**Background**

We are a start-up that flies survey cameras and laser scanners over power lines, forests and quarries. Battery craft land every half hour. We need a folding petrol-electric quadcopter: an engine makes the power and electric rotors fly it. The first units must reach pilot customers soon, and after that we expect to sell 60 a year. It is a premium product, so flight time counts for more than price, but we have little money for tooling.

**Goals**

- Carry 4.5 kg for two hours.
- Give thrust of at least 1.5 times the laden weight, for gusts.
- If the engine stops, stay up for at least one minute to land.
- Supply the payload with 48 V and 200 W in flight.
- Sense obstacles all round, with nothing on the craft in the way.
- Let one person fold and unfold it without tools.
- Have one control on the craft that stops both rotors and engine.

**Constraints**

- Take-off mass: 25 kg at most, the limit of our flying permit.
- Folded, with propellers fitted: within 1.2 m by 1.2 m, and 0.75 m high, for a van's load bay.
- Sites: up to 30 °C and 500 m above sea level.
- Landings: 3 g straight down, or 100 N sideways at one foot, without damage.
- At least 100 mm of free height under the machinery when it stands.
- Payloads have a plate with four M4 holes on a 32 mm square and an XT60 power lead. They must come off without tools.

# The design

**What two hours with 4.5 kg asks for**

I allow 13.5 kg for the dry craft. The pieces come to about 15.5 kg by estimate, with decks, arms and legs of aluminium. Carbon sheet and tube, which the payload's supply calls for, would save some 1.2 kg; the other 0.8 has still to be found. With leads, payload and 5 litres of petrol the craft takes off at 24.1 kg, or 236 N; 4 litres would last barely two hours, with no reserve.

Four 813 mm propellers sweep 2.08 m². The ideal hover power is 236^1.5 / √(2 × 1.225 × 2.08) = 1.6 kW. At 60 % from bus to air that is 2.7 kW, or 54 A at 50 V. Propellers of 762 mm would need 2.7 × 813 / 762 = 2.9 kW. In the thin air of a hot site that is 61 A, and the generator gives only 59 there.

**Rotors and their reserve**

The rotors stand 1300 mm apart across the diagonal and 919 mm from their neighbours, which leaves 106 mm between tips. One diagonal pair is of the other hand, so that the torques cancel.

Each motor drives its propeller directly. In a hover at about 2,800 rpm it needs 2700 × 0.85 / 4 / 290 rad/s = 2.0 N m and is rated at 2.5, with 4 at peak. Full thrust is 95 N a rotor.

**Arms that fold sideways**

A hinge with a level pin would let the arms drop, but its latch would then carry the thrust moment of 95 N × 0.324 m = 31 N m. I turn the pin upright. The moment becomes a couple between the two decks, 31 / 0.047 = 660 N, through an 8 mm shoulder screw. A spring plunger only has to locate the arm, out or folded, and one post in a polyurethane sleeve is the stop at both ends.

The arm is a bonded box of 7075 sheet, 47 mm wide, with 1.2 mm floor and top and 1 mm sides. Beyond its root it sees 95 × 0.264 = 25 N m and about 12 MPa, so stiffness governs. It holds the speed controller, which comes out through a window under the motor.

**Two decks made into one box**

The decks are 2 mm 7075, 45 mm apart. Bonded walls, stub plates and bulkheads close the space between them; 26 posts hold them while the epoxy sets, and eight of these also keep the upper deck from buckling. A 4 mm doubler spreads each leg's load. I estimate 120 MPa in the deck and 170 in the doubler at 100 N across a foot, still to be tested.

**Legs without suspension**

Each leg is a 25 × 1 mm tube splayed 12.5°. At 3 g a foot takes 177 N, 79 mm outside its pivot: 14 N m, or 700 N on a stop pin 20 mm below the pivot. The pin is good for 17.5 kN. A sprung bar with a knob at each end locks the leg. The payload comes off first. Then the rear right and front left legs fold before the other two, which pass under them.

**A generator set that hangs soft and hot**

A 50 cc two-stroke of 3.7 kW drives a generator on its own crank. At 13,000 rpm, 2.7 N m is 3.7 kW; at 90 % that leaves 3.3 kW, or 66 A. A belt or gearbox would only add mass, since the generator is wound for this speed.

The set hangs under the belly on two 16 mm rails, clear of the electronics. Bolted down, it would shake the autopilot, so it sits on four silicone bobbins at an estimated 13 Hz, against 200 Hz at the engine's lowest working speed. Silicone is needed because the rear cradle gets hot. A padded pin under each ear catches the set if a bobbin tears. The flywheel's fan blows through a cowl and shroud over the fins, and a wall turns the hot air down, away from the payload.

The throttle servo gives 0.35 N m at peak on a 12 mm lever, 29 N at the link. The force that the carburettor needs must be measured.

**Fuel above, packs below**

The 5.7 litre tank lies on the upper deck over a drip tray that drains past the deck's edge. All its openings are in the roof. Two slide-in 6-cell packs float on the bus in the belly bay, and add 60 A at full throttle. The scanner stands on the cover; its lenses begin at 605 mm, 7 mm above the satellite antenna.

**Made sixty times a year**

- Flat metal is laser-cut; the pivot holes in the decks are reamed afterwards.
- Walls and bay are routed phenolic laminate.
- Cradles, arm blocks and leg brackets are milled, with inside corners rounded for the cutter.
- Posts, hubs and feet are turned; leg tubes, rails and heat sink are sawn from stock.
- Cover, motor cups and pack holders are sintered nylon, which needs no mould.
- The tank is rotationally moulded and its tray vacuum-formed, both with cheap tools.

Engine, generator rings, motors, propellers, packs, electronic modules, scanner and payload release are bought. The power board and the generator's controller are our own.

**Leads, assembly and service**

Each arm's leads lie in an open bight that gives 60 mm where the fold takes 48. The generator set has one plug under the bay.

The lower deck gets posts, doublers and legs, then boards, walls and bay. The upper deck closes the box. Arms, generator set, rails, tank, cover and propellers follow, and the packs go in last. Later, the power board lifts out through a 256 × 108 mm window under the tank. The set comes off with its plug, the fuel hose and the rails.

**Check against the brief**

The model that follows still lacks the carbon and the sensors asked for here; both hold up its release.

- 4.5 kg for two hours: met by estimate. Hover, avionics and 200 W for the payload take 54 + 1 + 4 = 59 A. At 2.2 litres an hour for 56 A, 5 litres last 5 / (2.2 × 59 / 56) = 2.2 hours, reserve included. As they burn, the hover falls to 48 A on average, which makes it 2.4 hours. The consumption must be measured. On a hot site the set gives no more than these 59 A, so the time holds there too, but not the payload's supply.
- Take-off mass: not shown yet. 24.1 kg by estimate leaves 0.9 below the limit of 25, and the missing sensors will take some of that. The carbon must go in, and the first craft be weighed.
- Thrust: not proved; on paper 4 × 95 / 236 = 1.61, where 1.5 is asked. It takes about 110 A, and generator and packs give 126. At 30 °C and 500 m the air is a tenth thinner. Propellers of 762 mm need their motors' top speed, 67 turns a second, for 95 N at sea level, and would be left with 0.9 × 1.61 = 1.45 there. The larger ones still reach 95 N, at 62 turns. 1.5 times the weight then takes 57 × 1.5^1.5 = 105 A, or 110 with avionics and payload, and generator and packs give 59 + 60 = 119. A thrust stand must confirm it.
- One minute without the engine: met by estimate. 2.2 Ah at 55 A is 2.4 minutes; I count on 1.5. That takes full packs: on a hot site the payload would at first draw 3 A from them, so it must stay off until the set can feed it.
- Payload supply: met on a mild day, with 6 A (300 W) left while the packs charge. **Missed** at 30 °C and 500 m: 59 - 1 - 57 = 1 A is left where 4 are needed, until half an hour's fuel is burnt. Decks, arms and legs must be carbon sheet and tube, which need no moulds either. They save 45 % of 2.7 kg, or 1.2 kg; the hover then takes (22.9 / 24.1)^1.5 × 57 = 53 A and leaves 5. But common carbon sheet of the same thickness is a third less stiff, and would bring the lowest frame modes down to some 42 to 50 Hz, right on the hover's 46 turns a second. Lay-up, joints and frame modes have to be worked out anew, and the hover current must be measured there.
- Obstacle sensing: met all round in the scanner's plane, but **missed** above and below it; nothing on the craft reaches the lenses' height. Sensors must be added that look up and down past the propellers, with fields that meet the scanner's plane beyond the blades. Where they see past engine, payload and legs, and how their leads run, has to be worked out.
- Folding by hand: no tools needed, with plungers and latch knobs. The arms fold while the craft stands, but the legs only while it is held up; whether one person manages that is to be tested. They can stay down: the van takes the craft standing on them, 632 mm high where 750 are allowed.
- One stop control: met, a button whose two contacts cut rotors and engine. A hand reaches it only past turning propellers, so the pilot's transmitter cuts both too. Two of its switches, held together for a second, make the autopilot send a code that opens the rotors' switches on the power board and drops the ignition relay. A lost signal or a broken lead can't make that code. This stop has to be proved on the ground before the first flight.
- Folded size: met, 1013 mm square with the blades turned along the sides, and 632 mm high even on its legs.
- Heat and altitude: hover and avionics take 58 of the 59 A that the set gives, with next to no margin. The carbon frame must bring that down to 54; to be tested.
- Landings: 3 g and 100 N sideways to be tested. A foot may give 8 mm.
- Free height: met, 120 mm under the spark plug.
- Payload: met. The release's shoe has four M4 threads on a 32 mm square and lets go by a lever; an XT60 socket is on the right.
- Price: not costed, and neither are the tools for tank and tray. Quotes and delivery times must be asked for before I can name a date for the first units.

The weakest point is vibration. I expect frame modes at 51 to 61, 83 and 126 Hz, and the rotors turn at 34 to 62 a second with two blades each. So the lowest modes lie among the rotors' speeds, and 83 Hz among the blades' beats, 68 to 124. The carbon frame's lay-up and joints must move these modes clear or damp them. Then the first craft needs a vibration run before it carries a customer's camera. The leg latch's spring also has a thin fatigue margin, about 1.3, and must be cycled on a rig before release.

design.py (build123d, millimetres) builds the pieces and their assembly, and ends with product, the parts list, where each made piece names the folder of its shop programs. Its other words: bodies: what moves as one, the first standing still; joins: how the copies of a body hold; joints: a tree, each at 0 in the pose drawn; after: joints that move first; holds_by: the pair that keeps a setting, or hand, or load; lifted: off the floor for this move; stops: copies that meet at the end of a range; loops: pins that close a linkage; springs: their two ends; cables: drawn only; order: each copy with the way it comes from, and how far; show: about six seconds of the product at work; carries: the load of its use; yearly: how many are made in a year; spec: the ratings, loads, sizes and flows of such a product; drives: what moves each axis; tools: tool points with their payload; balances: it walks, flies, swims or balances. Part 1 of 5:

FILE: design.py
"""Folding petrol-electric quadcopter: four rotors on a 48 V bus, fed by a two-stroke generator set. The front is -y."""

import math

from build123d import *


LOW = (Align.CENTER, Align.CENTER, Align.MIN)
HIGH = (Align.CENTER, Align.CENTER, Align.MAX)
SIDES = (-1, 1)
CORNERS = ((1, 1), (-1, 1), (-1, -1), (1, -1))  # arms and legs 1 to 4: rear right, rear left, front left, front right
PITCH = {2: 0.4, 3: 0.5, 4: 0.7, 5: 0.8, 6: 1, 8: 1.25}
CLEAR = {2: 2.4, 3: 3.4, 4: 4.5}  # clearance holes
LEAD_IN = 0.5  # chamfer at the mouth of a seat
EDGE_BREAK = 0.3  # on both faces of the decks and of the arms' floors and tops, where hands, cables and straps meet them

# Plates and their tab joints
PLATE_T = 2
TAB_L, TAB_SLOT_L, TAB_SLOT_W, TAB_RELIEF_R = 10, 11.6, 2.2, 1.2
UPPER_SLOT = (11.6, 2.4)  # a little wider, so that the upper deck finds all its tabs at once; epoxy fills it
POST_D, POST_TAP = 5, 8
RIVET_NUT_D, RIVET_NUT_HEAD_D, RIVET_NUT_HEAD_T, RIVET_NUT_L, RIVET_NUT_THREAD = 5, 8, 0.8, 8.2, 3.7  # blind rivet nut M3

# Decks
LOWER_Z, DECK_GAP = 405, 45
INSIDE_Z = LOWER_Z + PLATE_T
UPPER_Z = INSIDE_Z + DECK_GAP
TOP_Z = UPPER_Z + PLATE_T
DECK_X, DECK_Y, DECK_BLEND_R = 186, 175, 55
LEDGE_X, LEDGE_Y = 195, 65
STUB_HALF = 44
TONGUE = ((4, STUB_HALF), (46, 20), (50, 10))  # outward from the arm's pivot
STUB_PLATE_X, STUB_PLATE_L, STUB_PLATE_Y, STUB_PLATE_TABS = -60, 52, 35, (-17, 17)
STUB_POSTS = [(x, s * 39) for x in (-65, -55) for s in SIDES]
STUB_INSIDE_W = 2 * STUB_PLATE_Y - PLATE_T - 0.2
BULKHEAD_X, BULKHEAD_TABS = -46, (4, 22)  # it shuts the stub into a box, which hands a leg's moment to both decks
BULKHEAD_WINDOWS = ((-15, 21.5, 24, 33), (15, 22.5, 22, 25))  # the cables sweep through the first as the arm folds
DOUBLER_L, DOUBLER_T = 39, 4  # over each leg's bracket: 100 N across a foot put 120 MPa into the deck and 170 into the doubler
BODY_POSTS = [(a * x, b * y) for x, y in ((143, 66), (105, 143)) for a, b in CORNERS]  # keep the upper deck from buckling under thrust
END_WALL_Y, END_WALL_L, END_WALL_TABS = 153, 256, (-105, 0, 105)
SIDE_WALL_X, SIDE_WALL_L, SIDE_WALL_TABS = 179, 270, (-100, -40, 40, 100)
SIDE_VENTS, SIDE_VENT = (-4, 14), (13, 6)
LOWER_WINDOWS = [(s * 102, 0, 48, 180) for s in SIDES] + [(0, s * 72, 124, 40) for s in SIDES] + [(0, 0, 124, 72)]
UPPER_WINDOWS = [(0, 0, 256, 108)] + [(a * 67, b * 98, 122, 64) for a, b in CORNERS]  # the power board lifts out through the first
SHELF_X, SHELF_POST_Y, SHELF_EDGE_Y, SHELF_NOTCH_Y = (-22, 122), -188, -194, -158
CHEEK_Y, CHEEK_L, CHEEK_H = -174, 36, 30
SHELF_RODS = ((-7, 22), (-10, 9))  # on the cheek
CHEEK_SCREW_Y, CHEEK_NUT_H, CHEEK_NUT = 11.5, 4, (5.7, 2.6)  # a nut in a cross slot
SHELF_ROD_L = SHELF_X[1] - SHELF_X[0] - PLATE_T

# Arms; x runs outward from the pivot
PIVOT_R, ROTOR_R = 326, 650
MOTOR_X = ROTOR_R - PIVOT_R
ARM_Z, ARM_PLATE_T, ARM_SIDE_T, ARM_INSIDE_H = 408, 1.2, 1, 31
ARM_INSIDE_Z = ARM_Z + ARM_PLATE_T
ARM_ROOF_Z = ARM_INSIDE_Z + ARM_INSIDE_H
ARM_TOP_Z = ARM_ROOF_Z + ARM_PLATE_T
ARM_W, ARM_INSIDE_W = 47, 40
ARM_TAIL, ARM_END = -30, 350
ARM_WINDOW_X, ARM_WINDOW_NOTCH = 267, 13  # the speed controller is plugged in and comes out through it
ARM_TABS, ARM_SLOT = (96, 162, 229), (10.8, 1.2)
ARM_SIDE_Y, ARM_FLANK_Y = (ARM_INSIDE_W + ARM_SIDE_T) / 2, ARM_INSIDE_W / 2 + ARM_SIDE_T
ARM_POSTS = [(x, s * 16.5) for x in (162, 262) for s in SIDES]
SIDE_SCREW_H = 7.5
ROOT_END, ROOT_WALL, ROOT_FLOOR, ROOT_RIB, ROOT_BOSS_R, ROOT_BOSS_Y = 60, 2.5, 1.5, 2.5, 4, 16
NOSE_R = 11  # the cables of a folded arm bend round it
ROOT_SCREW_X, ROOT_PLATE_SCREW_X, ROOT_TAP = (-21, 15), 55, 8
ROOT_HOLE_X, ROOT_HOLE_D = 35, 18  # they save weight
LOCK_SCREWS = [(x, s * ROOT_BOSS_Y) for x in ROOT_SCREW_X for s in SIDES]
ROOT_PLATE_SCREWS = [(ROOT_PLATE_SCREW_X, s * ROOT_BOSS_Y) for s in SIDES]
PORT_X, PORT_H, PORT_D, PORT_RING_D = -4, 18.5, 14, 22
PIVOT_D, BUSH_D, BUSH_L, BUSH_FLANGE_D, BUSH_FLANGE_T = 8, 10, 10, 15, 1
COLUMN_D, COLUMN_SPIGOT_D = 15, 14
COLUMN_H = UPPER_Z - 0.1 - BUSH_FLANGE_T - ARM_INSIDE_Z
ARM_FOLD = 90
STOP_POST_D, STOP_POST_TAP = 8, 10
BUFFER_D, BUFFER_SQUEEZE = 12, 0.2  # between this sleeve and the plunger's springy seat the arm sways at 25 Hz, under the rotors' 34 to 62 turns a second
STOP_POST = tuple(s * ((ARM_W + BUFFER_D) / 2 - BUFFER_SQUEEZE) for s in SIDES)  # the tail meets it unfolded, the flank folded; set in its holes with the plunger home
PLUNGER_X, PLUNGER_THREAD, PLUNGER_PIN, PLUNGER_TRAVEL = 32, 10, 6, 5
LOCK_T, LOCK_R, LOCK_SINK_D = 4, 40, 6.8
LOCK_WINDOWS = ((-16.5, 0, 13, 22), (17, 0, 14, 20))
TIP_START, TIP_WALL, TIP_SCREW_X, TIP_CORNER_R = 302, 4, (313, 336), 4.5
TIP_HOLE_D, TIP_HOLE_H = 16, 16  # they save weight
LAMP_H, ARM_LAMP_D, LAMP_L = 17.5, 10, 22
CAP_SCREWS = [(s * 11, h) for s in SIDES for h in (6, 23)]
LEAD_R, LEAD_D, LEAD_BORE, LEAD_NOTCH_D = 22.5, 20, 18, 22.6  # two bushes in line, which the motor's plug passes on its leads
LEAD_X = MOTOR_X - LEAD_R
ESC_X, ESC_SIZE, ESC_SCREWS = 246, (60, 26, 12), ((-24, 0), (12, 0))  # both its sockets face the window
ESC_PLUG_Y, ESC_PLUG, ESC_PLUG_NOSE = -5.5, (13, 24, 10), (11, 8, 6)  # angled: its leads run back over the controller
MOTOR_PLUG_Y, MOTOR_PLUG, MOTOR_PLUG_NOSE = 7.5, (12, 9), (9, 5)  # round: diameter and length
PLUG_GRIP, PLUG_KEY = 0.04, 1.5  # a nose with its sprung contacts is so much thicker than its socket, and one corner or side is cut off

# Motors and propellers
MOTOR_PCD, SPACER_D, SPACER_L = 32, 8, 26  # the spacers pass the arm's top and stand on the tip
MOTOR_SCREWS = [(a * MOTOR_PCD / 8 ** 0.5, b * MOTOR_PCD / 8 ** 0.5) for a, b in CORNERS]
MOTOR_PLATE_Z, MOTOR_PLATE_T = ARM_ROOF_Z + SPACER_L, 3
MOTOR_Z = MOTOR_PLATE_Z + MOTOR_PLATE_T
CUP_R, CUP_FOOT_R, CUP_H, CUP_RIM_H, CUP_WALL = 47, 34, 32, 12, 2
CUP_SCREW_R, CUP_SCREW_COUNT, CUP_SCREW_START, CUP_FLANGE_T, FLUTE_D = 41.5, 8, 22.5, 5, 8
CUP_VENT_D, CUP_VENT_H = 4, 20
SCALLOP_R, SCALLOP_TOP, SCALLOP_DEPTH = 12, 3, 3  # between the flutes
MOTOR_AIR_R, MOTOR_AIR_D = 28, 15  # holes for cooling air
BELL_D, BELL_H, BELL_CHAMFER, MOTOR_SHAFT_D = 82, 32, (11, 8), 10
STATOR_D, STATOR_Z, STATOR_H, STATOR_TEETH, MAGNETS = 72, 9, 14, 24, 28
MOTOR_BEARING, MOTOR_BEARING_Z, MOTOR_TUBE_D = (10, 22, 6), (3, 18), 26
PROP_HUB_D, PROP_HUB_H, PROP_PCD, PROP_BOSS_H, PROP_CLAMP_D, PROP_CLAMP_T = 40, 18, 23, 7, 30, 3
PROP_SCREWS = [(a * PROP_PCD / 8 ** 0.5, b * PROP_PCD / 8 ** 0.5) for a, b in CORNERS]
PROP_HUB_POCKET_D, PROP_HUB_POCKET_R = 11, 12.5
PROP_ANGLE = 19
BLADE = (  # radius, leading edge, trailing edge, height of the leading edge, pitch angle, thickness
    (12, 14, -14, 3.5, 0, 6), (28, 16, -16, 4.5, 4, 6), (48, 18, -20, 5.5, 12, 6), (75, 21, -35, 6.5, 20, 6),
    (112, 24, -44, 7.5, 20.5, 5.5), (160, 26, -42, 8, 17.5, 5), (224, 27, -34, 8, 13, 4), (288, 26, -25, 8, 10, 3.2),
    (352, 23, -15, 8, 8, 2.4), (390, 20, -8, 9, 7, 1.8), (406.5, 14, -5, 12, 7, 1.2))

# Legs; in the bracket x points outward, in the socket z runs up the leg, both from the pivot
LEG_X, LEG_Y, LEG_Z, LEG_SPLAY, LEG_FOLD = 194, 196, 385, 12.5, 90
LEG_HEADINGS = (14, 176, 194, 356)  # a left and a right leg fold past each other
BRACKET_W, BRACKET_GAP, BRACKET_IN, BRACKET_OUT, BRACKET_ROOF = 30, 23, -34, 27, 14
BRACKET_MOUTH, BRACKET_MOUTH_Z = 24, -9  # the gap is wider below, and leads the knuckle in
BRACKET_TOP = LOWER_Z - LEG_Z
BRACKET_SCREWS = [(x, s * 8) for x in (-27, -9) for s in SIDES]
LEG_PIVOT_D, STOP_PIN_D, STOP_PIN_S = 6, 5, 20
KNUCKLE_W, KNUCKLE_TOP, KNUCKLE_L = 22, 8, 38
FRICTION_D, FRICTION_T = 11, (BRACKET_GAP - KNUCKLE_W) / 2  # a bush's flange on each side: 1.1 N m hold the folded leg's 0.3
FRICTION_SEAT_D, FRICTION_L = 7, 6
DISC_BORE, DISC_D, DISC_T, DISC_FITTED = 6.2, 12.5, 0.7, 0.8  # the spring that presses them stands 1 high when free
SOCKET_D, SOCKET_FLOOR, SOCKET_L, SOCKET_BORE, SOCKET_BOLTS = 28, 47, 78, 25.1, (57, 70)
LATCH_X, LATCH_S, LATCH_TRAVEL, LATCH_SLOT_W, LATCH_D, LATCH_L = 6, 28, 5, 5.2, 5, BRACKET_W + 2
GUIDE_D, GUIDE_L, GUIDE_TOP, GUIDE_BORE, GUIDE_PRESS = 3, 35, 13, 3.1, 0.02  # a pin through the bar keeps it square and centred, whichever knob is pulled
KNUCKLE_HOLE_AT, KNUCKLE_HOLE_D = (-4, -16), 10  # saves weight
LATCH_FLAT, LATCH_FLAT_W = 1.5, 4.8  # from the bar's axis; seats the spring
KNOB_D, KNOB_H, KNOB_CHAMFER = 11, 8, 1.5
KNOB_STUD_IN, KNOB_TAP, LATCH_TAP = 4, 5, 7  # a stud M3 is locked in the bar, and the knob on the stud
SPRING_D, SPRING_WIRE, SPRING_FREE, SPRING_COILS, SPRING_SEAT = 4.6, 0.5, 17, 9, 43  # 3 N latched, 7.5 N drawn
SPRING_BORE, SEAT_D = 5, 6  # the spring's seat is a bush, in which the guide pin runs
SPRING_FITTED = SPRING_SEAT - LATCH_S - LATCH_FLAT
TUBE_D, TUBE_WALL, TUBE_L = 25, 1, 330
CORE_D, CORE_L, CORE_HOLE_D, CORE_HOLE_L = 22.7, 28, 4, 7  # fills the tube where its bolts squeeze it
FOOT_D, FOOT_H, FOOT_R, FOOT_SPIGOT_D, FOOT_SPIGOT_L, FOOT_SCREW_H = 28, 16.2, 10, 22.8, 21, 15
FOOT_BORE, FOOT_BORE_L = 17, 29

# Belly bay and rails
BAY_Y, BAY_BOTTOM_Z, BAY_FLOOR_Z, BAY_BOTTOM_X, BAY_TOP_X = 105, 350, 352, 108, 132.5
BAY_INSIDE_Z = BAY_FLOOR_Z + PLATE_T
BAY_FLOOR_X, BAY_FLOOR_TABS = 103.5, (-80, -19, 19, 80)
BAY_SIDE_X, BAY_SIDE_LEAN, BAY_SIDE_H = 105.5, 26, 56
HATCH_BAR, HATCH_BAR_L, HATCH_BAR_PITCH = 8, 30, 20  # each side is a hatch for a pack, with a captive screw in each of two bars
HATCH_WAIST, HATCH_THREAD, HATCH_BAR_BORE = 6, 4, 4.5  # the screw's thread leaves the bar's before it meets the hatch's
HATCH_COLLAR, HATCH_KNURL = (6, 5), (12, 2.5)  # DIN 465 M3: the collar lifts the knurl clear of the bay's end
HATCH_BAR_IN, HATCH_BAR_Y = (PLATE_T + HATCH_BAR) / 2, BAY_Y - HATCH_BAR / 2
BAY_LAMP_Z, BAY_LAMP_D = 377, 16
HANGER_X, HANGER_T, HANGER_H, HANGER_W = 78, 6, 28, (36, 24)
HANGER_PITCH, HANGER_TOP_PITCH, HANGER_SCREW_Z, RAIL_SCREW_Z, HANGER_TAP = 16, 22, 382.5, 359.5, 7
HANGER_Y = BAY_Y + PLATE_T
RAIL_X, RAIL_Z, RAIL_D, RAIL_WALL, RAIL_L = 65, 341, 16, 1, 236
RING_R, RING_BORE, SLIT_W, SLIT_LUG_L, SLIT_LUG_H, SLIT_SCREW_X, CLAMP_T = 10.5, 16.05, 2, 19, 14, 14.5, 8
DAMPER_Z, DAMPER_D, DAMPER_H = 322, 15, 15
CATCH_Z, CATCH_D, CATCH_L, SLEEVE_D, CATCH_WASHER = 303, 5, 25, 10, (5.3, 15, 1.2)  # a padded pin 4 under each ear stops a hard landing, and holds the engine if a damper tears
MOUNT_Y, MOUNT_BEAM_H, MOUNT_PAD, MOUNT_PITCH, MOUNT_WINDOW_D, MOUNT_DROP = 98, 10, 42, 32, 28, 16
RELEASE_T, RELEASE_GRIP, SHOE_T, SHOE_SPIGOT_D, SHOE_BORE = 10, 5, 5, 24, 18  # a lever lets the payload off its back before the legs fold
PLUG_Y, PLUG_UP, PLUG_SIZE, PLUG_SCREW_PITCH, POLE_PITCH = 26, 29, (26, 22), 36, 13  # the arming socket on the left
PAYLOAD_PLUG_SIZE, PAYLOAD_POLE_PITCH, PLUG_BACK, PLUG_FLANGE_T = (16, 9), 7.2, 10, 4  # XT60, on the right
PACK_X, PACK_Y, PACK_SIZE, PACK_GRIP = 78, -43.5, (48, 105, 36), (10, 50)
PAD_SIZE, PAD_FITTED, PAD_UP, PAD_Y = (20, 40, 3), 2.2, 27, -74  # sponge on the hatch beside its screw, which keeps the pack in its socket
PACK_SOCKET_H, PACK_SOCKET_SIZE, PACK_SOCKET_NOSE, PACK_POLE_PITCH = 12, (11, 34, 14), (8, 28, 8), 24
HOLDER_WALL, HOLDER_PLAY, HOLDER_PLATE_IN, HOLDER_PLATE_T, HOLDER_GUSSET = 1.6, 0.3, 3, 2.5, 16
HOLDER_PILOT_D, HOLDER_BOSS_D, HOLDER_BOSS_H = 2.3, 7, 9
HOLDER_SCREWS = ((47, -84), (47, -14), (94, 13.5), (94, 37))
FUSE_AT, FUSE_SIZE, FUSE_SCREWS = (80, 70), (26, 50, 20), [(0, s * 17) for s in SIDES]
SINK_Y, SINK_L, SINK_W, SINK_BASE, SINK_FINS, FIN_PITCH, FIN_T, FIN_H = 48, 50, 84, 3, 7, 8.5, 1.6, 20
BRIDGE_SIZE, BRIDGE_PITCH = (80, 40, 24), 66
ENGINE_PLUG_AT, ENGINE_PLUG, ENGINE_PLUG_NOSE = (-2, 8), (40, 14, 14), (36, 10, 8)  # one plug under the bay takes all the generator set's leads
ENGINE_SOCKET_OUT, ENGINE_SOCKET_IN, ENGINE_SOCKET_SCREWS = 6, 8, [(s * 24, 0) for s in SIDES]
ENGINE_POLES = {"ignition": -16, "phases": (-8, 0, 8), "servo": 16}
ENGINE_BIGHT_Y, ENGINE_BIGHT_Z = -26, (286, 319)  # phases and ignition lead cross the dampers in a slack bight, so that the set never hangs on them
PHASE_RISES = (26, 21, 26)  # over the generator's housing; the middle phase lies inside the bend
CONTROLLER_PLUGS = {"bus": (-17, -31), "lamp": (0, -31), "autopilot": (19, -31), "servo": (4, 31), "ignition": (-9, 31), "stop": (15, 31), "pilot": (-21, 31),
                    "left pack": (-33, -6), "right pack": (33, -6)}
CONTROLLER_Y, CONTROLLER_SIZE, CONTROLLER_HOLES = -44, (76, 74), [(a * 33, b * 32) for a, b in CORNERS]

# Between the decks
BOARD_T, BOARD_SPACER_L = 1.6, 6
POWER_SIZE, POWER_HOLES = (150, 96), [(a * 70, b * 43) for a, b in CORNERS]
ARM_PADS_R, ARM_PADS_PITCH = 50, 12
POWER_PADS = {"generator": (0, 36), "battery": (0, -39.5), "payload": (68, 27), "avionics": (-68, -24), "lamps": (68, -24),
              "controller": (-24, -14), "stop": (-68, 24), "enable": (-68, 10)}
BUS_SOCKET, BUS_POLES = (26, 12, 12), (14, 4.4)  # the bay's leads plug into the board; pitch and hole of the pins
FEED_SOCKET, FEED_POLES = (16, 9, 12), (PAYLOAD_POLE_PITCH, 3)  # XT60, for the payload's feed
BOARD_PLUG_H, BOARD_PLUG_NOSE_L, BOARD_PIN_L = 10, 8, 3
TRAY_Y, TRAY_SIZE, TRAY_DAMPER_H, TRAY_HOLES = 113, (114, 42), 10, [(a * 50, b * 15) for a, b in CORNERS]
AUTOPILOT_SIZE = (82, 38, 16)
MODULE_X, MODULE_SIZE, MODULE_HOLES = 61.5, (62, 28, 14), [(a * 26.5, b * 9) for a, b in CORNERS]
BLOCK_Y, BLOCK_SIZE, BLOCK_SCREWS = -118, (88, 16, 12), (-39, -25, 25, 39)
ARM_PLUG_X, ARM_PLUG_SIZE, ARM_POLES = -121, (40, 10, 30), {"plus": 9, "minus": 15.5, "signal": 22.5, "lamp": 27.5}
ARM_PLUG_SCREWS = ((-14, 0), (-4, 0))  # in the socket's half
TAP_AT, TAP_THREAD, TAP_NECK, TAP_SIZE, BARB_D, BARB_L, FUEL_BORE, CLIP_L = (187.5, 54), 8, 10, (14, 14, 16), 4, 10, 2.4, 6  # outside the wall
HEADER_AT, HEADER_D, HEADER_L, HEADER_WALL, HEADER_DROP = (171, 108), 32, 90, 1, 21  # an air trap behind the tap, with 50 seconds of fuel above its outlet
HEADER_SCREWS, HEADER_TAP, HEADER_BARBS = [(0, s * 20) for s in SIDES], 4.5, (-20, 0)  # the outlet draws from its middle
BIGHT_X, BIGHT_Y, LANE_Y = (-88, -62), 31, -9.75  # the cables' open bight in each stub gives 60 mm, and the fold takes 48
WHIP_AT, WHIP_D, WHIP_L = (-148, 92), 6.5, 76
STUB_AERIAL_AT, STUB_AERIAL_L = (148, 92), 48
DECK_SOCKETS = {"scanner": (168, -32), "level": (168, -50), "antenna": (-168, 44)}  # sealed sockets in the upper deck
JACK_THREAD, JACK_D, JACK_H, JACK_BELOW = 8, 11, 16, 9

# Cover, tank, scanner and mast
COVER_WALL = 1.4
COVER_ROWS = (  # height, half width, front, back, corner radius
    (46, 150, -150, 150, 25), (58, 149, -144, 149, 30), (70, 145, -135, 146, 38), (81, 136, -120, 139, 48),
    (90, 120, -98, 126, 55), (97, 94, -68, 100, 55), (101, 58, -42, 60, 40))
COVER_LUGS = [(a * 50, b * 159) for a, b in CORNERS]
COVER_LUG_W, COVER_LUG_T, GUSSET_T, GUSSET_H = 14, 6, 2, 18
COVER_NOTCHES = ((0, 19, 10.5), (20, 14, 27), (-21, 16, 20))  # y, width, height: for the gutter, the hose and two leads
COLLAR_D, COLLAR_Z, COLLAR_BOSS_D = 48, 100, 60  # a rubber collar seals the cover to the neck
PEDESTAL_D, PEDESTAL_FOOT_D, PEDESTAL_H, PEDESTAL_T = 64, 78, 124, 4
SCANNER_SCREWS = [(a * 16, b * 16) for a, b in CORNERS]
SCANNER_BASE_D, SCANNER_BASE_H, SCANNER_D, SCANNER_H, SCANNER_HEADING, LENS_D, LENS_SPREAD = 68, 18, 72, 36, 181, 22, 21
TANK_R, TANK_WALL = 10, 2.5  # 5.7 litres
TANK_ROWS = (  # the core that its walls keep TANK_R from: height, half width, front, back, corner chamfer
    (TANK_R, 130, -129, 130, 10), (50, 130, -129, 130, 10), (68, 120, -109, 124, 22), (79, 87, -76, 101, 26))
TANK_HALF, TANK_SIDE_H, TANK_H = TANK_ROWS[0][1] + TANK_R, TANK_ROWS[1][0], TANK_ROWS[-1][0] + TANK_R
NECK_AT, NECK_D, NECK_H, NECK_BORE = (55, 72), 40, 21, 25
OUTLET_AT, PROBE_AT, FITTING_D = (12, 10), (-14, -8), 20  # both in the roof: the tank has no hole below the fuel
OUTLET_UP, OUTLET_REACH, OUTLET_DOWN = 5.5, 24, 16
PICKUP_AT, PICKUP_D, PICKUP_H = (-30, -118), 18, 16  # a clunk on 200 mm of limp hose, which follows the fuel into any corner
TANK_CROWN_R, TANK_CROWN_H = 100, 2.5  # the floor drains to its rim, and nothing on it stops the clunk
BUNG_SQUEEZE, FITTING_SQUEEZE, COLLAR_SQUEEZE = 0.6, 0.3, 0.3  # on a side
DRIP_T, DRIP_HALF, DRIP_H, DRIP_R, DRIP_DRAFT = 0.9, 139, 9, 20, 20  # a tray shuts the electrics off from the tank
GUTTER_W, GUTTER_END, DRAIN_X, DRAIN_D = 10, 205, 199.5, 5  # and drains past the deck's right edge
TANK_Z = TOP_Z + DRIP_T
TANK_STRAP_Y, STRAP_X, STRAP_W, STRAP_T = 38, 142.6, 20, 1.2
HOSE_BUSH_D, HOSE_BUSH_BORE = 8, 6
MAST_AT, MAST_D, MAST_BORE, MAST_L, MAST_SEAT_D = (-168, 0), 8, 6, 95, 8.1
MAST_BAR, MAST_PIVOT_H, MAST_SEAT, MAST_KNUCKLE_H, MAST_FOLD = 14, 22, 12, 30, 90  # it folds outward, off the cover; seat and knuckle from the pivot
MAST_SCREWS, MAST_EYE_D = [(s * 3.5, s * 3.5) for s in SIDES], 4.3
PUCK_D, PUCK_H = 80, 15

# Generator set; x to the right, y up, z forward, from where the crank's axis meets the cylinder's
ENGINE_AT = (-6, -22, 245)
BORE, THROW, ROD_L, CRANK_D = 46, 15, 45.5, 12
TAPER_D, TAPER_L, CRANK_THREAD_L = 9, 15, 14  # 1:5 taper to DIN 254, which passes 34 N m
MAIN_BEARING, CRANK_SEAL, CHAMBER_D, CHAMBER_HALF = (12, 28, 8), (12, 22, 7), 52, 13
PISTON_DROP = math.sqrt(ROD_L ** 2 - THROW ** 2)
CASE_FRONT, CASE_BACK, HEAD_Y, PORT_Y = 46, -40, -86, -40
CYLINDER_Y, PORT_NECK, BARREL_R, FINS, CYLINDER_FIN_T, CYLINDER_FIN_PITCH = -29, (20, 24), 25.5, 13, 1.2, 4
INSULATOR_X, CARB_X, CARB_W = 40, 54, 34
# The fan drives 0.026 m3/s through 700 mm2 between the fins, which takes 2.2 kW off the cylinder at 210 C.
COWL_H, COWL_WALL, COWL_FACE_T, COWL_CHAMFER, COWL_TAP = 30.5, 2, 2, 1.5, 10
COWL_EYE_D, FAN_D, FAN_GAP = 58, 76, 1  # the face is the blades' front wall
DRUM_H, DRUM_BORE, DRUM_LUG_D = 6, 79, 11
COWL_FRONT = CASE_FRONT + COWL_H
COWL_OUTLINE = ((-46, 54), (-46, -45), (-38, -80), (21, -76), (24, 46), (24, 54))
COWL_BULGE = (55, -8)
COWL_LIP_SCREWS, COWL_LIP_T = [(s * 24, -84) for s in SIDES], 4
COWL_LIP_Y = (-89, -59)
COWL_EAR, COWL_EAR_D = (63, -17), 9
GUARD_SCREWS = [(a * 31, b * 31) for a, b in CORNERS]
GUARD_T, GUARD_R, GUARD_HOLE_D, GUARD_PITCH, GUARD_ZONE, GUARD_TAP = 1.5, 42, 4.4, 6, (22, 37), 8
REAR_GUARD_T, REAR_GUARD_GAP = 1, 6
CONE_D, CONE_TIP_D, CONE_L, CONE_TAPER_L, CONE_Z, CONE_TAP = 34, 30, 19, 8, 74, 10
CONE_PIN_D, CONE_PIN_L, CONE_PIN_X = 4, 5, 11  # for a pin spanner
CRADLE_T, CRADLE_SCREWS = 6, ((-38, 46), (16, 46))
EAR_W, EAR_Y, EAR_POCKET, EAR_WEB, BAR_H = 26, (67, 98), (18, 14), 2, 5
CRADLE_X, CRADLE_FOOT_Y, CRADLE_SLOTS = (-44, 24), 38, (-24, -8, 8)
RAIL_XS = [s * RAIL_X - ENGINE_AT[0] for s in SIDES]
RAIL_Y, DAMPER_Y = RAIL_Z - ENGINE_AT[2], DAMPER_Z - ENGINE_AT[2]
SHROUD_T, SHROUD_R, SHROUD_W, SHROUD_H, SHROUD_BACK, SHROUD_PLUG_D = 1, 1.5, 75, 58, -38, 22
SHROUD_SCREWS, SHROUD_NOTCH = [(0, s * 21) for s in SIDES], (PORT_NECK[1] + 1, PORT_NECK[0] + 0.5)
DUCT_END, DUCT_RELIEF, DUCT_GAP, DUCT_SADDLE_D = 56, (4, 3.5), 0.2, 92  # a wall behind the fins keeps their air off the payload
DUCT_OUTLET_Y, DUCT_OUTLET = 40, (60, 20, 3)  # and it leaves downward
CAN_D, CAN_L, CAN_FLOOR, CAN_FLANGE_D, CAN_FLANGE_T, CAN_PILOT_D = 90, 51, 4, 102, 7, 32
CAN_SCREW_R, CAN_RIM_SCREW_R, CAN_VENT_D, CAN_VENT_Z, CAN_SEAT = 23, 46.8, 10, 9.5, 16
CAN_VENTS = [27 * k - 90 for k in range(-4, 5)]  # all above the shroud's hot air; the phases leave by the middle one
CAN_BORE, CAN_SHOULDER_D, HUB_SEAT_D = 84.91, 81, 50.96  # the housing is shrunk and bonded onto the stack; the magnet ring is glued
PHASE_BUSH_BORE = 8.6
GEN_D, GEN_STACK, GEN_BORE, GEN_ROTOR_D, GEN_ROTOR_BORE, GEN_WINDING = 85, 29, 63, 61.8, 51, 5.5
STACK_RING_D, STACK_RING_BORE, STACK_RING_PROUD = 84.8, 80.4, 0.09  # faced to suit its stack; heat takes half of that nip away
STACK_RING_L = CAN_L - CAN_SEAT - GEN_STACK + STACK_RING_PROUD
HUB_Z, HUB_L, HUB_SHOULDER_D, HUB_SHOULDER_T, HUB_NAVE_L, HUB_RECESS_D = 13, 39, 56, 3, 17, 26
HUB_VANES, HUB_AIR_R, HUB_AIR_D, HUB_SLOT_W, HUB_VANE_H = 6, 19, 9, 10, 7
KEY_L, KEY_W, KEY_SEAT_R, KEYWAY_R = 10, 3, 3.3, 6.5  # DIN 6885; it only clocks the hub
FILTER_D, FILTER_X, FILTER_L = 62, 112, 62
SILENCER_BACK, SILENCER_L, SILENCER_T, SILENCER_SEAM_Z = -40, 76, 1, 21
THROTTLE_AT, SERVO_AT, LEVER_L, LEVER_Z, LEVER_T, THROTTLE_TURN = (80, PORT_Y), (54, -69), 12, 32, 3, 37.5
LINK_L, LINK_T, LINK_EYE_D = math.dist(THROTTLE_AT, SERVO_AT), 1.5, 3.1
LINK_ANGLE = math.degrees(math.atan2(THROTTLE_AT[1] - SERVO_AT[1], THROTTLE_AT[0] - SERVO_AT[0]))
SERVO_SIZE, SERVO_SHIFT, SERVO_PITCH, SERVO_EAR_T, SERVO_PAD_T = (23, 12), 5.5, 28, 2.5, 1
SERVO_Z = CARB_W / 2 + PLATE_T + SERVO_PAD_T  # on the cold carburettor, in rubber grommets
SERVO_BRACKET_SCREWS = ((59, -52), (71, -52))


def polar(r, angle):
    return r * math.cos(math.radians(angle)), r * math.sin(math.radians(angle))


def frame(origin, z, x=None):
    return Plane(origin, x_dir=x, z_dir=z).location


UP, DOWN = Location(), Rot(180, 0, 0)
ARM_PLANS = [Rot(0, 0, 45 + 90 * k) * Pos(PIVOT_R, 0) for k in range(4)]
LEG_PLANS = [Pos(a * LEG_X, b * LEG_Y) * Rot(0, 0, heading) for (a, b), heading in zip(CORNERS, LEG_HEADINGS)]
DECK_POSTS = [plan * Pos(p) for plan in ARM_PLANS for p in STUB_POSTS] + [Pos(x, SHELF_POST_Y) for x in SHELF_X] + [Pos(p) for p in BODY_POSTS]
STOP_POSTS = [plan * Pos(STOP_POST) for plan in ARM_PLANS]
CHEEK_SCREWS = [(x, CHEEK_Y + CHEEK_SCREW_Y) for x in SHELF_X]
HANGER_TOP_SCREWS = [(a * HANGER_X + s * HANGER_TOP_PITCH / 2, b * (HANGER_Y + HANGER_T / 2)) for a, b in CORNERS for s in SIDES]


# ---------------------------------------------------------------- shared sketches and bodies

def tabbed(length, height, tabs, tab_h=PLATE_T):
    """A panel from y = 0 up, with chamfered tabs on both long edges and a relief at each tab's root."""
    with BuildSketch() as tongue:
        Rectangle(TAB_L, height + 2 * tab_h)
        chamfer(tongue.vertices(), LEAD_IN)
    with BuildSketch() as sketch:
        Rectangle(length, height, align=(Align.CENTER, Align.MIN))
        for x in tabs:
            with Locations((x, height / 2)):
                add(tongue.sketch)
            with Locations(*[(x + s * (TAB_L / 2 + TAB_RELIEF_R), y) for s in SIDES for y in (0, height)]):
                Circle(TAB_RELIEF_R, mode=Mode.SUBTRACT)
    return sketch.sketch


def turned(*points):
    """A body of revolution about z from (radius, z) points."""
    with BuildPart() as body:
        with BuildSketch(Plane.XZ):
            Polygon(*points, align=None)
        revolve(axis=Axis.Z)
    return body.part


def ring(bore, outside, width):
    with BuildPart() as body:
        Cylinder(outside / 2, width, align=LOW)
        Cylinder(bore / 2, width, align=LOW, mode=Mode.SUBTRACT)
    return body.part


def lead_in(d):
    """The room of the chamfer at a bore's mouth, from z = 0 down."""
    return turned((0, 0), (0, -LEAD_IN - 0.5), (d / 2 - 0.5, -LEAD_IN - 0.5), (d / 2 + LEAD_IN, 0))


def post(length, d=POST_D, thread=3, depth=POST_TAP):
    """A round post, tapped at both ends."""
    with BuildPart() as body:
        Cylinder(d / 2, length, align=LOW)
        chamfer(body.edges().filter_by(GeomType.CIRCLE), 0.2)
        with Locations(Pos(0, 0, length), DOWN):
            add(tapped(thread, depth), mode=Mode.SUBTRACT)
    return body.part


def tapped(d, depth):
    """The room of a blind thread from z = 0 down: the thread, then its core hole and the drill's point."""
    core, end = (d - PITCH[d]) / 2, depth + 3 * PITCH[d]
    return turned((0, 0), (0, -end - 0.36 * core), (core, -end), (core, -depth), (d / 2, -depth), (d / 2, 0))


# ---------------------------------------------------------------- body

def deck_outline(slot):
    """What both decks share: the outline with four tongues, and the holes and slots of all that stands between them."""
    with BuildSketch() as sketch:
        Rectangle(2 * DECK_X, 2 * DECK_Y)
        with Locations(*ARM_PLANS):
            Polygon((-180, -STUB_HALF), *[(x, -y) for x, y in TONGUE], *TONGUE[::-1], (-180, STUB_HALF), align=None)
        fillet([v for v in sketch.vertices() if math.hypot(v.X, v.Y) < PIVOT_R], DECK_BLEND_R)
        fillet([v for v in sketch.vertices() if math.hypot(v.X, v.Y) > PIVOT_R], 12)
        RectangleRounded(2 * LEDGE_X, 2 * LEDGE_Y, 5)
        with Locations((sum(SHELF_X) / 2, SHELF_EDGE_Y)):
            RectangleRounded(SHELF_X[1] - SHELF_X[0] + 12, 50, 5, align=(Align.CENTER, Align.MIN))
        with Locations(*ARM_PLANS):
            Circle(PIVOT_D / 2, mode=Mode.SUBTRACT)
            with Locations(*[(STUB_PLATE_X + x, s * STUB_PLATE_Y) for x in STUB_PLATE_TABS for s in SIDES]):
                SlotOverall(*slot, mode=Mode.SUBTRACT)
            with Locations(*[(BULKHEAD_X, y) for y in BULKHEAD_TABS]):
                SlotOverall(*slot, rotation=90, mode=Mode.SUBTRACT)
        with Locations(*DECK_POSTS):
            Circle(CLEAR[3] / 2, mode=Mode.SUBTRACT)
        with Locations(*STOP_POSTS):
            Circle(CLEAR[4] / 2, mode=Mode.SUBTRACT)
        with Locations(*[(x, s * END_WALL_Y) for x in END_WALL_TABS for s in SIDES]):
            SlotOverall(*slot, mode=Mode.SUBTRACT)
        with Locations(*[(s * SIDE_WALL_X, y) for y in SIDE_WALL_TABS for s in SIDES]):
            SlotOverall(*slot, rotation=90, mode=Mode.SUBTRACT)
    return sketch.sketch


def make_lower_deck():
    with BuildPart() as deck:
        with BuildSketch():
            add(deck_outline((TAB_SLOT_L, TAB_SLOT_W)))
            with Locations((sum(SHELF_X) / 2, SHELF_NOTCH_Y)):
                RectangleRounded(SHELF_X[1] - SHELF_X[0] - 16, 46, 4, align=(Align.CENTER, Align.MAX), mode=Mode.SUBTRACT)
            for x, y, w, h in LOWER_WINDOWS:
                with Locations((x, y)):
                    RectangleRounded(w, h, 10, mode=Mode.SUBTRACT)
        extrude(amount=PLATE_T)
        with Locations(*[plan * Pos(p) for plan in LEG_PLANS for p in BRACKET_SCREWS], *[Pos(x, TRAY_Y + y) for x, y in TRAY_HOLES]):
            Hole(CLEAR[4] / 2)
        with Locations(*HANGER_TOP_SCREWS, *[(x, BLOCK_Y) for x in BLOCK_SCREWS], *POWER_HOLES, *[Pos(HEADER_AT) * Pos(p) for p in HEADER_SCREWS],
                       *[plan * Pos(ARM_PLUG_X, LANE_Y) * Pos(p) for plan in ARM_PLANS for p in ARM_PLUG_SCREWS]):
            Hole(CLEAR[3] / 2)
        with Locations(*CHEEK_SCREWS):
            Hole(2.5)  # lets a driver through
        with Locations(TAP_AT):
            Hole(TAP_THREAD / 2 + 0.1)
        with Locations(WHIP_AT, STUB_AERIAL_AT):
            Hole(WHIP_D / 2)  # SMA bulkhead
    return deck.part


def make_upper_deck():
    with BuildPart() as deck:
        with BuildSketch():
            add(deck_outline(UPPER_SLOT))
            for x, y, w, h in UPPER_WINDOWS:
                with Locations((x, y)):
                    RectangleRounded(w, h, 12, mode=Mode.SUBTRACT)
            with Locations(*[(a * (STRAP_X + STRAP_T / 2), b * TANK_STRAP_Y) for a, b in CORNERS]):
                SlotOverall(STRAP_W + 4, TAB_SLOT_W, rotation=90, mode=Mode.SUBTRACT)
            with Locations(*[(x, CHEEK_Y) for x in SHELF_X]):
                SlotOverall(TAB_SLOT_L, TAB_SLOT_W, rotation=90, mode=Mode.SUBTRACT)
        extrude(amount=PLATE_T)
        with Locations(*[plan * Pos(PLUNGER_X, 0) for plan in ARM_PLANS]):
            Hole(PLUNGER_THREAD / 2 + 0.05)
        with Locations(*COVER_LUGS):
            Hole(RIVET_NUT_D / 2)
        with Locations(*CHEEK_SCREWS, *[Pos(MAST_AT) * Pos(p) for p in MAST_SCREWS]):
            Hole(CLEAR[3] / 2)
        with Locations(*DECK_SOCKETS.values()):
            Hole(JACK_THREAD / 2 + 0.1)
        with Locations(TAP_AT):
            Hole(HOSE_BUSH_D / 2)
    return deck.part


def make_stub_plate():
    with BuildPart() as plate:
        extrude(tabbed(STUB_PLATE_L, DECK_GAP, STUB_PLATE_TABS), amount=PLATE_T)
    return plate.part


def make_stub_bulkhead():
    with BuildPart() as plate:
        with BuildSketch():
            add(tabbed(STUB_INSIDE_W, DECK_GAP, BULKHEAD_TABS))
            for x, y, w, h in BULKHEAD_WINDOWS:
                with Locations((x, y)):
                    RectangleRounded(w, h, 5, mode=Mode.SUBTRACT)
        extrude(amount=PLATE_T)
    return plate.part


def doubler(k):
    """It lies on the lower deck from stub plate to stub plate and against the bulkhead, and takes the screws of leg k; x and y are its arm's."""
    with BuildPart() as plate:
        with BuildSketch():
            with Locations((BULKHEAD_X - PLATE_T / 2, 0)):
                RectangleRounded(DOUBLER_L, STUB_INSIDE_W, 3, align=(Align.MAX, Align.CENTER))
        extrude(amount=DOUBLER_T)
        with Locations(*[ARM_PLANS[k - 1].inverse() * LEG_PLANS[k - 1] * Pos(p) for p in BRACKET_SCREWS]):
            Hole(CLEAR[4] / 2)
    return plate.part


def make_right_doubler():
    """For legs 1 and 3, whose brackets point to the right of their arms."""
    return doubler(1)


def make_left_doubler():
    return doubler(2)


def make_end_wall():
    with BuildPart() as wall:
        extrude(tabbed(END_WALL_L, DECK_GAP, END_WALL_TABS), amount=PLATE_T)
        with Locations(*[(s * MODULE_X, DECK_GAP / 2) for s in SIDES]):
            with Locations(*MODULE_HOLES):
                Hole(CLEAR[3] / 2)
    return wall.part


def make_side_wall():
    with BuildPart() as wall:
        with BuildSketch():
            add(tabbed(SIDE_WALL_L, DECK_GAP, SIDE_WALL_TABS))
            with Locations(*[(x, DECK_GAP / 2 - 2) for x in SIDE_VENTS]):
                SlotOverall(*SIDE_VENT, rotation=90, mode=Mode.SUBTRACT)
        extrude(amount=PLATE_T)
    return wall.part


def make_deck_post():
    return post(DECK_GAP)


def make_stop_post():
    return post(DECK_GAP, STOP_POST_D, 4, STOP_POST_TAP)


def make_shelf_rod():
    return post(SHELF_ROD_L)


def make_shelf_cheek():
    with BuildPart() as cheek:
        with BuildSketch() as sketch:
            Polygon((-CHEEK_L / 2, 0), (CHEEK_L / 2, 0), (CHEEK_L / 2, CHEEK_H - 6), (-CHEEK_L / 2, CHEEK_H), align=None)
            fillet(sketch.vertices().group_by(Axis.Y)[-1] + sketch.vertices().group_by(Axis.Y)[-2], 3)
            Rectangle(TAB_L, PLATE_T, align=(Align.CENTER, Align.MAX))
            with Locations(*[(s * (TAB_L / 2 + TAB_RELIEF_R), 0) for s in SIDES]):
                Circle(TAB_RELIEF_R, mode=Mode.SUBTRACT)
            with Locations((SHELF_POST_Y - CHEEK_Y - 2, 0)):
                RectangleRounded(11, 5, 1.5, mode=Mode.SUBTRACT)  # over the post's screw
            with Locations((CHEEK_SCREW_Y, 0)):
                Rectangle(3.2, CHEEK_NUT_H + 5, align=(Align.CENTER, Align.MIN), mode=Mode.SUBTRACT)
                with Locations((0, CHEEK_NUT_H)):
                    Rectangle(*CHEEK_NUT, align=(Align.CENTER, Align.MIN), mode=Mode.SUBTRACT)
        extrude(amount=PLATE_T)
        with Locations(*SHELF_RODS):
            Hole(CLEAR[3] / 2)
    return cheek.part


def make_autopilot_tray():
    with BuildPart() as tray:
        with BuildSketch():
            RectangleRounded(*TRAY_SIZE, 6)
        extrude(amount=PLATE_T)
        with Locations(*TRAY_HOLES):
            Hole(CLEAR[4] / 2)
    return tray.part


def board(size, holes):
    with BuildPart() as body:
        with BuildSketch():
            Rectangle(*size)
        extrude(amount=BOARD_T)
        with Locations(*holes):
            Hole(3.2 / 2)
    return body.part


def make_power_board():
    with BuildPart() as body:
        add(board(POWER_SIZE, POWER_HOLES))
        with PolarLocations(ARM_PADS_R, 4, 45):
            with GridLocations(0, ARM_PADS_PITCH, 1, 2):
                Hole(3.75 / 2)  # 4 mm2 wire
        with Locations(POWER_PADS["generator"], POWER_PADS["battery"]):
            with GridLocations(BUS_POLES[0], 0, 2, 1):
                Hole(BUS_POLES[1] / 2)
        with Locations(POWER_PADS["payload"]):
            with GridLocations(0, FEED_POLES[0], 1, 2):
                Hole(FEED_POLES[1] / 2)
    return body.part


def make_generator_controller():
    return board(CONTROLLER_SIZE, CONTROLLER_HOLES)


# ---------------------------------------------------------------- belly bay

def bay_side_point(up, inward=0):
    """A point on the middle plane of the bay's right side, or inward of it, as (x, z)."""
    c, s = polar(1, BAY_SIDE_LEAN)
    return BAY_SIDE_X + up * s - inward * c, BAY_FLOOR_Z + PLATE_T / 2 + up * c + inward * s


def hatch_bar_screws():
    return [(a * x, z) for a in SIDES for x, z in [bay_side_point((BAY_SIDE_H + s * HATCH_BAR_PITCH) / 2, HATCH_BAR_IN) for s in SIDES]]

def make_bay_end():
    """y = 0 is its lower edge."""
    top = LOWER_Z - BAY_BOTTOM_Z
    with BuildPart() as end:
        with BuildSketch() as sketch:
            half = ((BAY_BOTTOM_X, 0), (BAY_TOP_X, top - 5), (BAY_TOP_X, top))
            Polygon(*half, *[(-x, y) for x, y in half[::-1]], align=None)
            fillet(sketch.vertices(), 2)
            with Locations(*[(x, BAY_FLOOR_Z + PLATE_T / 2 - BAY_BOTTOM_Z) for x in BAY_FLOOR_TABS]):
                SlotOverall(TAB_SLOT_L, TAB_SLOT_W, mode=Mode.SUBTRACT)
        extrude(amount=PLATE_T)
        with Locations(*[(x, z - BAY_BOTTOM_Z) for x, z in hatch_bar_screws()]):
            Hole(CLEAR[3] / 2)
        with Locations(*[(a * HANGER_X + b * HANGER_PITCH / 2, z - BAY_BOTTOM_Z) for a, b in CORNERS for z in (HANGER_SCREW_Z, RAIL_SCREW_Z)]):
            Hole(CLEAR[3] / 2)
        with Locations((0, BAY_LAMP_Z - BAY_BOTTOM_Z)):
            Hole(BAY_LAMP_D / 2 + 0.1)
    return end.part


def make_bay_side():
    """A hatch, with a window for the socket behind it; x runs up the slope from its middle."""
    with BuildPart() as side:
        with BuildSketch():
            RectangleRounded(BAY_SIDE_H, 2 * BAY_Y - 0.6, 1)
            with GridLocations(0, 2 * HATCH_BAR_Y, 1, 2):
                Circle(3 / 2, mode=Mode.SUBTRACT)  # M3, keeps its screw captive
            with Locations((PLUG_UP - BAY_SIDE_H / 2, PLUG_Y)):
                RectangleRounded(PLUG_SIZE[0] + 1.2, PLUG_SIZE[1] + 1.2, 2.5, mode=Mode.SUBTRACT)
        extrude(amount=PLATE_T)
    return side.part


def make_hatch_bar():
    """Tapped M3 along z for the hatch, and along y for the bay's end."""
    with BuildPart() as bar:
        Box(HATCH_BAR_L, HATCH_BAR, HATCH_BAR)
        with Locations((0, 0, HATCH_BAR / 2)):
            CounterBoreHole(3 / 2, CLEAR[3] / 2, HATCH_BAR_BORE)
        with GridLocations(HATCH_BAR_PITCH, 0, 2, 1):
            Cylinder(3 / 2, HATCH_BAR, rotation=(90, 0, 0), mode=Mode.SUBTRACT)
    return bar.part


def make_bay_floor():
    with BuildPart() as floor:
        with BuildSketch():
            with Locations((0, -BAY_Y)):
                add(tabbed(2 * BAY_FLOOR_X, 2 * BAY_Y, BAY_FLOOR_TABS))
            with Locations((0, SINK_Y)):
                RectangleRounded(SINK_FINS * FIN_PITCH - 3, SINK_L + 2, 1.5, mode=Mode.SUBTRACT)
            with Locations(ENGINE_PLUG_AT):
                RectangleRounded(ENGINE_PLUG[0] + 0.4, ENGINE_PLUG[1] + 0.4, 2, mode=Mode.SUBTRACT)
        extrude(amount=PLATE_T)
        with Locations(*[(s * BRIDGE_PITCH / 2, SINK_Y) for s in SIDES]):
            Hole(CLEAR[4] / 2)
        with Locations(*[(x, CONTROLLER_Y + y) for x, y in CONTROLLER_HOLES], *[Pos(FUSE_AT) * Pos(p) for p in FUSE_SCREWS], *[(s * x, y) for x, y in HOLDER_SCREWS for s in SIDES]):
            Hole(CLEAR[3] / 2)
        with Locations(*[Pos(ENGINE_PLUG_AT) * Pos(p) for p in ENGINE_SOCKET_SCREWS]):
            Hole(CLEAR[3] / 2)
    return floor.part


def holder(nose):
    """On the right: the tunnel that leads a pack into its socket, and the plate behind the hatch for a panel socket of this size. z = 0 lies on the bay's floor."""
    (w, length, h), (socket_w, socket_l, socket_h), wall, play = PACK_SIZE, PACK_SOCKET_SIZE, HOLDER_WALL, HOLDER_PLAY
    inner, back, plate_end = PACK_X - w / 2, PACK_Y + length / 2 + play, HOLDER_SCREWS[-1][1] + HOLDER_BOSS_D / 2
    c, s = polar(1, BAY_SIDE_LEAN)
    low, middle, high = (Vector(bay_side_point(up, HOLDER_PLATE_IN)) - (0, BAY_INSIDE_Z) for up in (0, PLUG_UP, PLUG_UP + PLUG_SCREW_PITCH / 2 + 4))
    plate, gusset = Vector(HOLDER_PLATE_T / c, 0), Vector(HOLDER_GUSSET, 0)
    with BuildPart() as body:
        with Locations((inner - wall, PACK_Y)):
            Box(w - 4, length + 2 * (play + wall), h + play + wall, align=(Align.MIN, Align.CENTER, Align.MIN))
        with Locations((inner, PACK_Y)):
            Box(w, length + 2 * play, h + play, align=(Align.MIN, Align.CENTER, Align.MIN), mode=Mode.SUBTRACT)
        chamfer(body.edges().group_by(Axis.X)[-1].filter_by(lambda edge: abs(edge.center().Y - PACK_Y) < length / 2 + 1 and 1 < edge.center().Z < h + 1), 1)
        with BuildSketch(Plane.XY.offset(h)):
            with Locations((PACK_X - 4, PACK_Y)):
                with GridLocations(0, length / 2, 1, 2):
                    RectangleRounded(w - 20, length / 2 - 10, 5)
        extrude(amount=2 * wall, mode=Mode.SUBTRACT)
        with Locations((inner, PACK_Y)):
            Box(socket_w + wall, socket_l + 2 * wall, PACK_SOCKET_H + socket_h / 2, align=(Align.MAX, Align.CENTER, Align.MIN))
            with Locations((0, 0, PACK_SOCKET_H)):
                Box(socket_w, socket_l + 0.2, socket_h + 0.2, align=(Align.MAX, Align.CENTER, Align.MIN), mode=Mode.SUBTRACT)
            with Locations((-wall, 0)):
                Box(socket_w - wall, socket_l, PACK_SOCKET_H - wall, align=(Align.MAX, Align.CENTER, Align.MIN), mode=Mode.SUBTRACT)
        for y, depth, foot in ((back, plate_end - back, plate), (back, wall, gusset), (plate_end - wall, wall, gusset)):
            with BuildSketch(Plane.XZ.offset(-y)):
                Polygon(low, high, high - plate, low - foot, align=None)
            extrude(amount=depth, dir=(0, 1, 0))
        with BuildSketch():
            for x, y in HOLDER_SCREWS:
                SlotCenterPoint((x + 2, y), (x, y), HOLDER_BOSS_D)
        extrude(amount=HOLDER_BOSS_H)
        with Locations((inner, PACK_Y)):
            Box(w, length + 2 * play, h, align=(Align.MIN, Align.CENTER, Align.MIN), mode=Mode.SUBTRACT)
        with Locations(*HOLDER_SCREWS):
            Cylinder(HOLDER_PILOT_D / 2, HOLDER_BOSS_H, align=LOW, mode=Mode.SUBTRACT)
        with BuildSketch(Plane((middle.X, PLUG_Y, middle.Y), x_dir=(s, 0, c), z_dir=(c, 0, -s))):
            RectangleRounded(nose[0] + 0.4, nose[1] + 0.4, 2)
            with GridLocations(PLUG_SCREW_PITCH, 0, 2, 1):
                Circle(CLEAR[3] / 2)
        extrude(amount=-HOLDER_PLATE_T, mode=Mode.SUBTRACT)
    return body.part


def make_right_holder():
    return holder(PAYLOAD_PLUG_SIZE)


def make_left_holder():
    with BuildPart() as body:
        add(mirror(holder(PLUG_SIZE), Plane.YZ, mode=Mode.PRIVATE))
    return body.part


def make_bay_hanger():
    """Hangs from y = 0."""
    with BuildPart() as hanger:
        with BuildSketch() as sketch:
            top, bottom = (w / 2 for w in HANGER_W)
            Polygon((-top, 0), (-bottom - 1, -HANGER_H), (bottom + 1, -HANGER_H), (top, 0), align=None)
            fillet(sketch.vertices().group_by(Axis.Y)[0], 3)
        extrude(amount=HANGER_T)
        with Locations(*[(s * HANGER_PITCH / 2, HANGER_SCREW_Z - LOWER_Z) for s in SIDES]):
            Hole(CLEAR[3] / 2)
        with Locations(*[frame((s * HANGER_TOP_PITCH / 2, 0, HANGER_T / 2), (0, 1, 0)) for s in SIDES]):
            add(tapped(3, HANGER_TAP), mode=Mode.SUBTRACT)
    return hanger.part


def slit_ring(arm, thickness):
    """A ring round a rail, with its arm, a slit toward +x and an M3 screw from below across the slit."""
    with BuildPart() as body:
        with BuildSketch():
            Circle(RING_R)
            Rectangle(SLIT_LUG_L, SLIT_LUG_H, align=(Align.MIN, Align.CENTER))
            add(arm)
            offset(amount=2.5)  # rounds the inside corners for the cutter
            offset(amount=-2.5)
            Circle(RING_BORE / 2, mode=Mode.SUBTRACT)
            Rectangle(SLIT_LUG_L, SLIT_W, align=(Align.MIN, Align.CENTER), mode=Mode.SUBTRACT)
        extrude(amount=thickness)
        with Locations(Pos(0, 0, thickness), DOWN):
            add(lead_in(RING_BORE), mode=Mode.SUBTRACT)
        with Locations(frame((SLIT_SCREW_X, 0, thickness / 2), (0, 1, 0))):
            Cylinder(CLEAR[3] / 2, SLIT_LUG_H / 2, align=HIGH, mode=Mode.SUBTRACT)
            Cylinder(3 / 2, SLIT_LUG_H / 2, align=LOW, mode=Mode.SUBTRACT)
    return body.part


def make_rail_hanger():
    holes = [(HANGER_X - RAIL_X + s * HANGER_PITCH / 2, RAIL_SCREW_Z - RAIL_Z) for s in SIDES]
    with BuildSketch() as arm:
        with Locations((HANGER_X - RAIL_X - 1, holes[0][1])):
            RectangleRounded(40, 11, 3)
        with Locations((-8, 0)):
            Rectangle(17, holes[0][1], align=(Align.MIN, Align.MIN))
    with BuildPart() as hanger:
        add(slit_ring(arm.sketch, HANGER_T))
        with Locations(*holes):
            Hole(CLEAR[3] / 2)
    return hanger.part


def make_rail_clamp():
    drop, reach = RAIL_Z - DAMPER_Z, RAIL_Z - CATCH_Z
    with BuildSketch() as arm:
        SlotCenterPoint((0, -drop / 2), (0, -drop), DAMPER_D)
        SlotCenterPoint((0, -reach / 2), (0, -reach), SLEEVE_D)
    with BuildPart() as clamp:
        add(slit_ring(arm.sketch, CLAMP_T))
        with Locations((0, -drop), (0, -reach)):
            Hole(4 / 2)  # M4, the damper's stud and the catch's pin
    return clamp.part


def mount_screws():
    return [(a * MOUNT_PITCH / 2, b * MOUNT_PITCH / 2 - MOUNT_DROP) for a, b in CORNERS]


def make_payload_mount():
    """A bridge clamped to both rails behind the engine, with four M4 on a square; y = 0 is level with the rails."""
    with BuildSketch() as beam:
        with Locations((0, -MOUNT_BEAM_H / 2)):
            Rectangle(RAIL_X, MOUNT_BEAM_H, align=(Align.MAX, Align.CENTER))
        with Locations((-RAIL_X, -MOUNT_DROP)):
            RectangleRounded(MOUNT_PAD, MOUNT_PAD, 5)
    with BuildPart() as mount:
        with Locations(*[Pos(s * RAIL_X, 0, CLAMP_T / 2) * Rot(0, 90 - 90 * s, 0) * Pos(0, 0, -CLAMP_T / 2) for s in SIDES]):
            add(slit_ring(beam.sketch, CLAMP_T))
        with Locations((0, -MOUNT_DROP)):
            Hole(MOUNT_WINDOW_D / 2)
        with Locations(*mount_screws()):
            Hole(4 / 2)  # M4
    return mount.part


def make_rail():
    return ring(RAIL_D - 2 * RAIL_WALL, RAIL_D, RAIL_L)


def sink_outline():
    fins = [(k - (SINK_FINS - 1) / 2) * FIN_PITCH for k in range(SINK_FINS)]
    teeth = [p for x in fins for p in ((x - FIN_T / 2, 0), (x - FIN_T / 2, -FIN_H), (x + FIN_T / 2, -FIN_H), (x + FIN_T / 2, 0))]
    return [(-SINK_W / 2, 0), *teeth, (SINK_W / 2, 0), (SINK_W / 2, SINK_BASE), (-SINK_W / 2, SINK_BASE)]


def make_heat_sink():
    """The profile runs along z, its fins toward -y."""
    with BuildPart() as sink:
        with BuildSketch():
            Polygon(*sink_outline(), align=None)
        extrude(amount=SINK_L / 2, both=True)
        with Locations(*[frame((s * BRIDGE_PITCH / 2, 0, 0), (0, 1, 0)) for s in SIDES]):
            Hole(CLEAR[4] / 2)
    return sink.part


# ---------------------------------------------------------------- cover, tank and mast

def cover_body(inset):
    """The cover's outer body, or with an inset the room inside it."""
    with BuildPart() as body:
        for k, (z, half, front, back, r) in enumerate(COVER_ROWS):
            with BuildSketch(Plane.XY.offset(z - inset * k / (len(COVER_ROWS) - 1))):
                with Locations((0, (front + back) / 2)):
                    RectangleRounded(2 * (half - inset), back - front - 2 * inset, r - inset)
        loft()
        extrude(body.faces().filter_by(Plane.XY).sort_by(Axis.Z)[0], amount=COVER_ROWS[0][0], dir=(0, 0, -1))
    return body.part
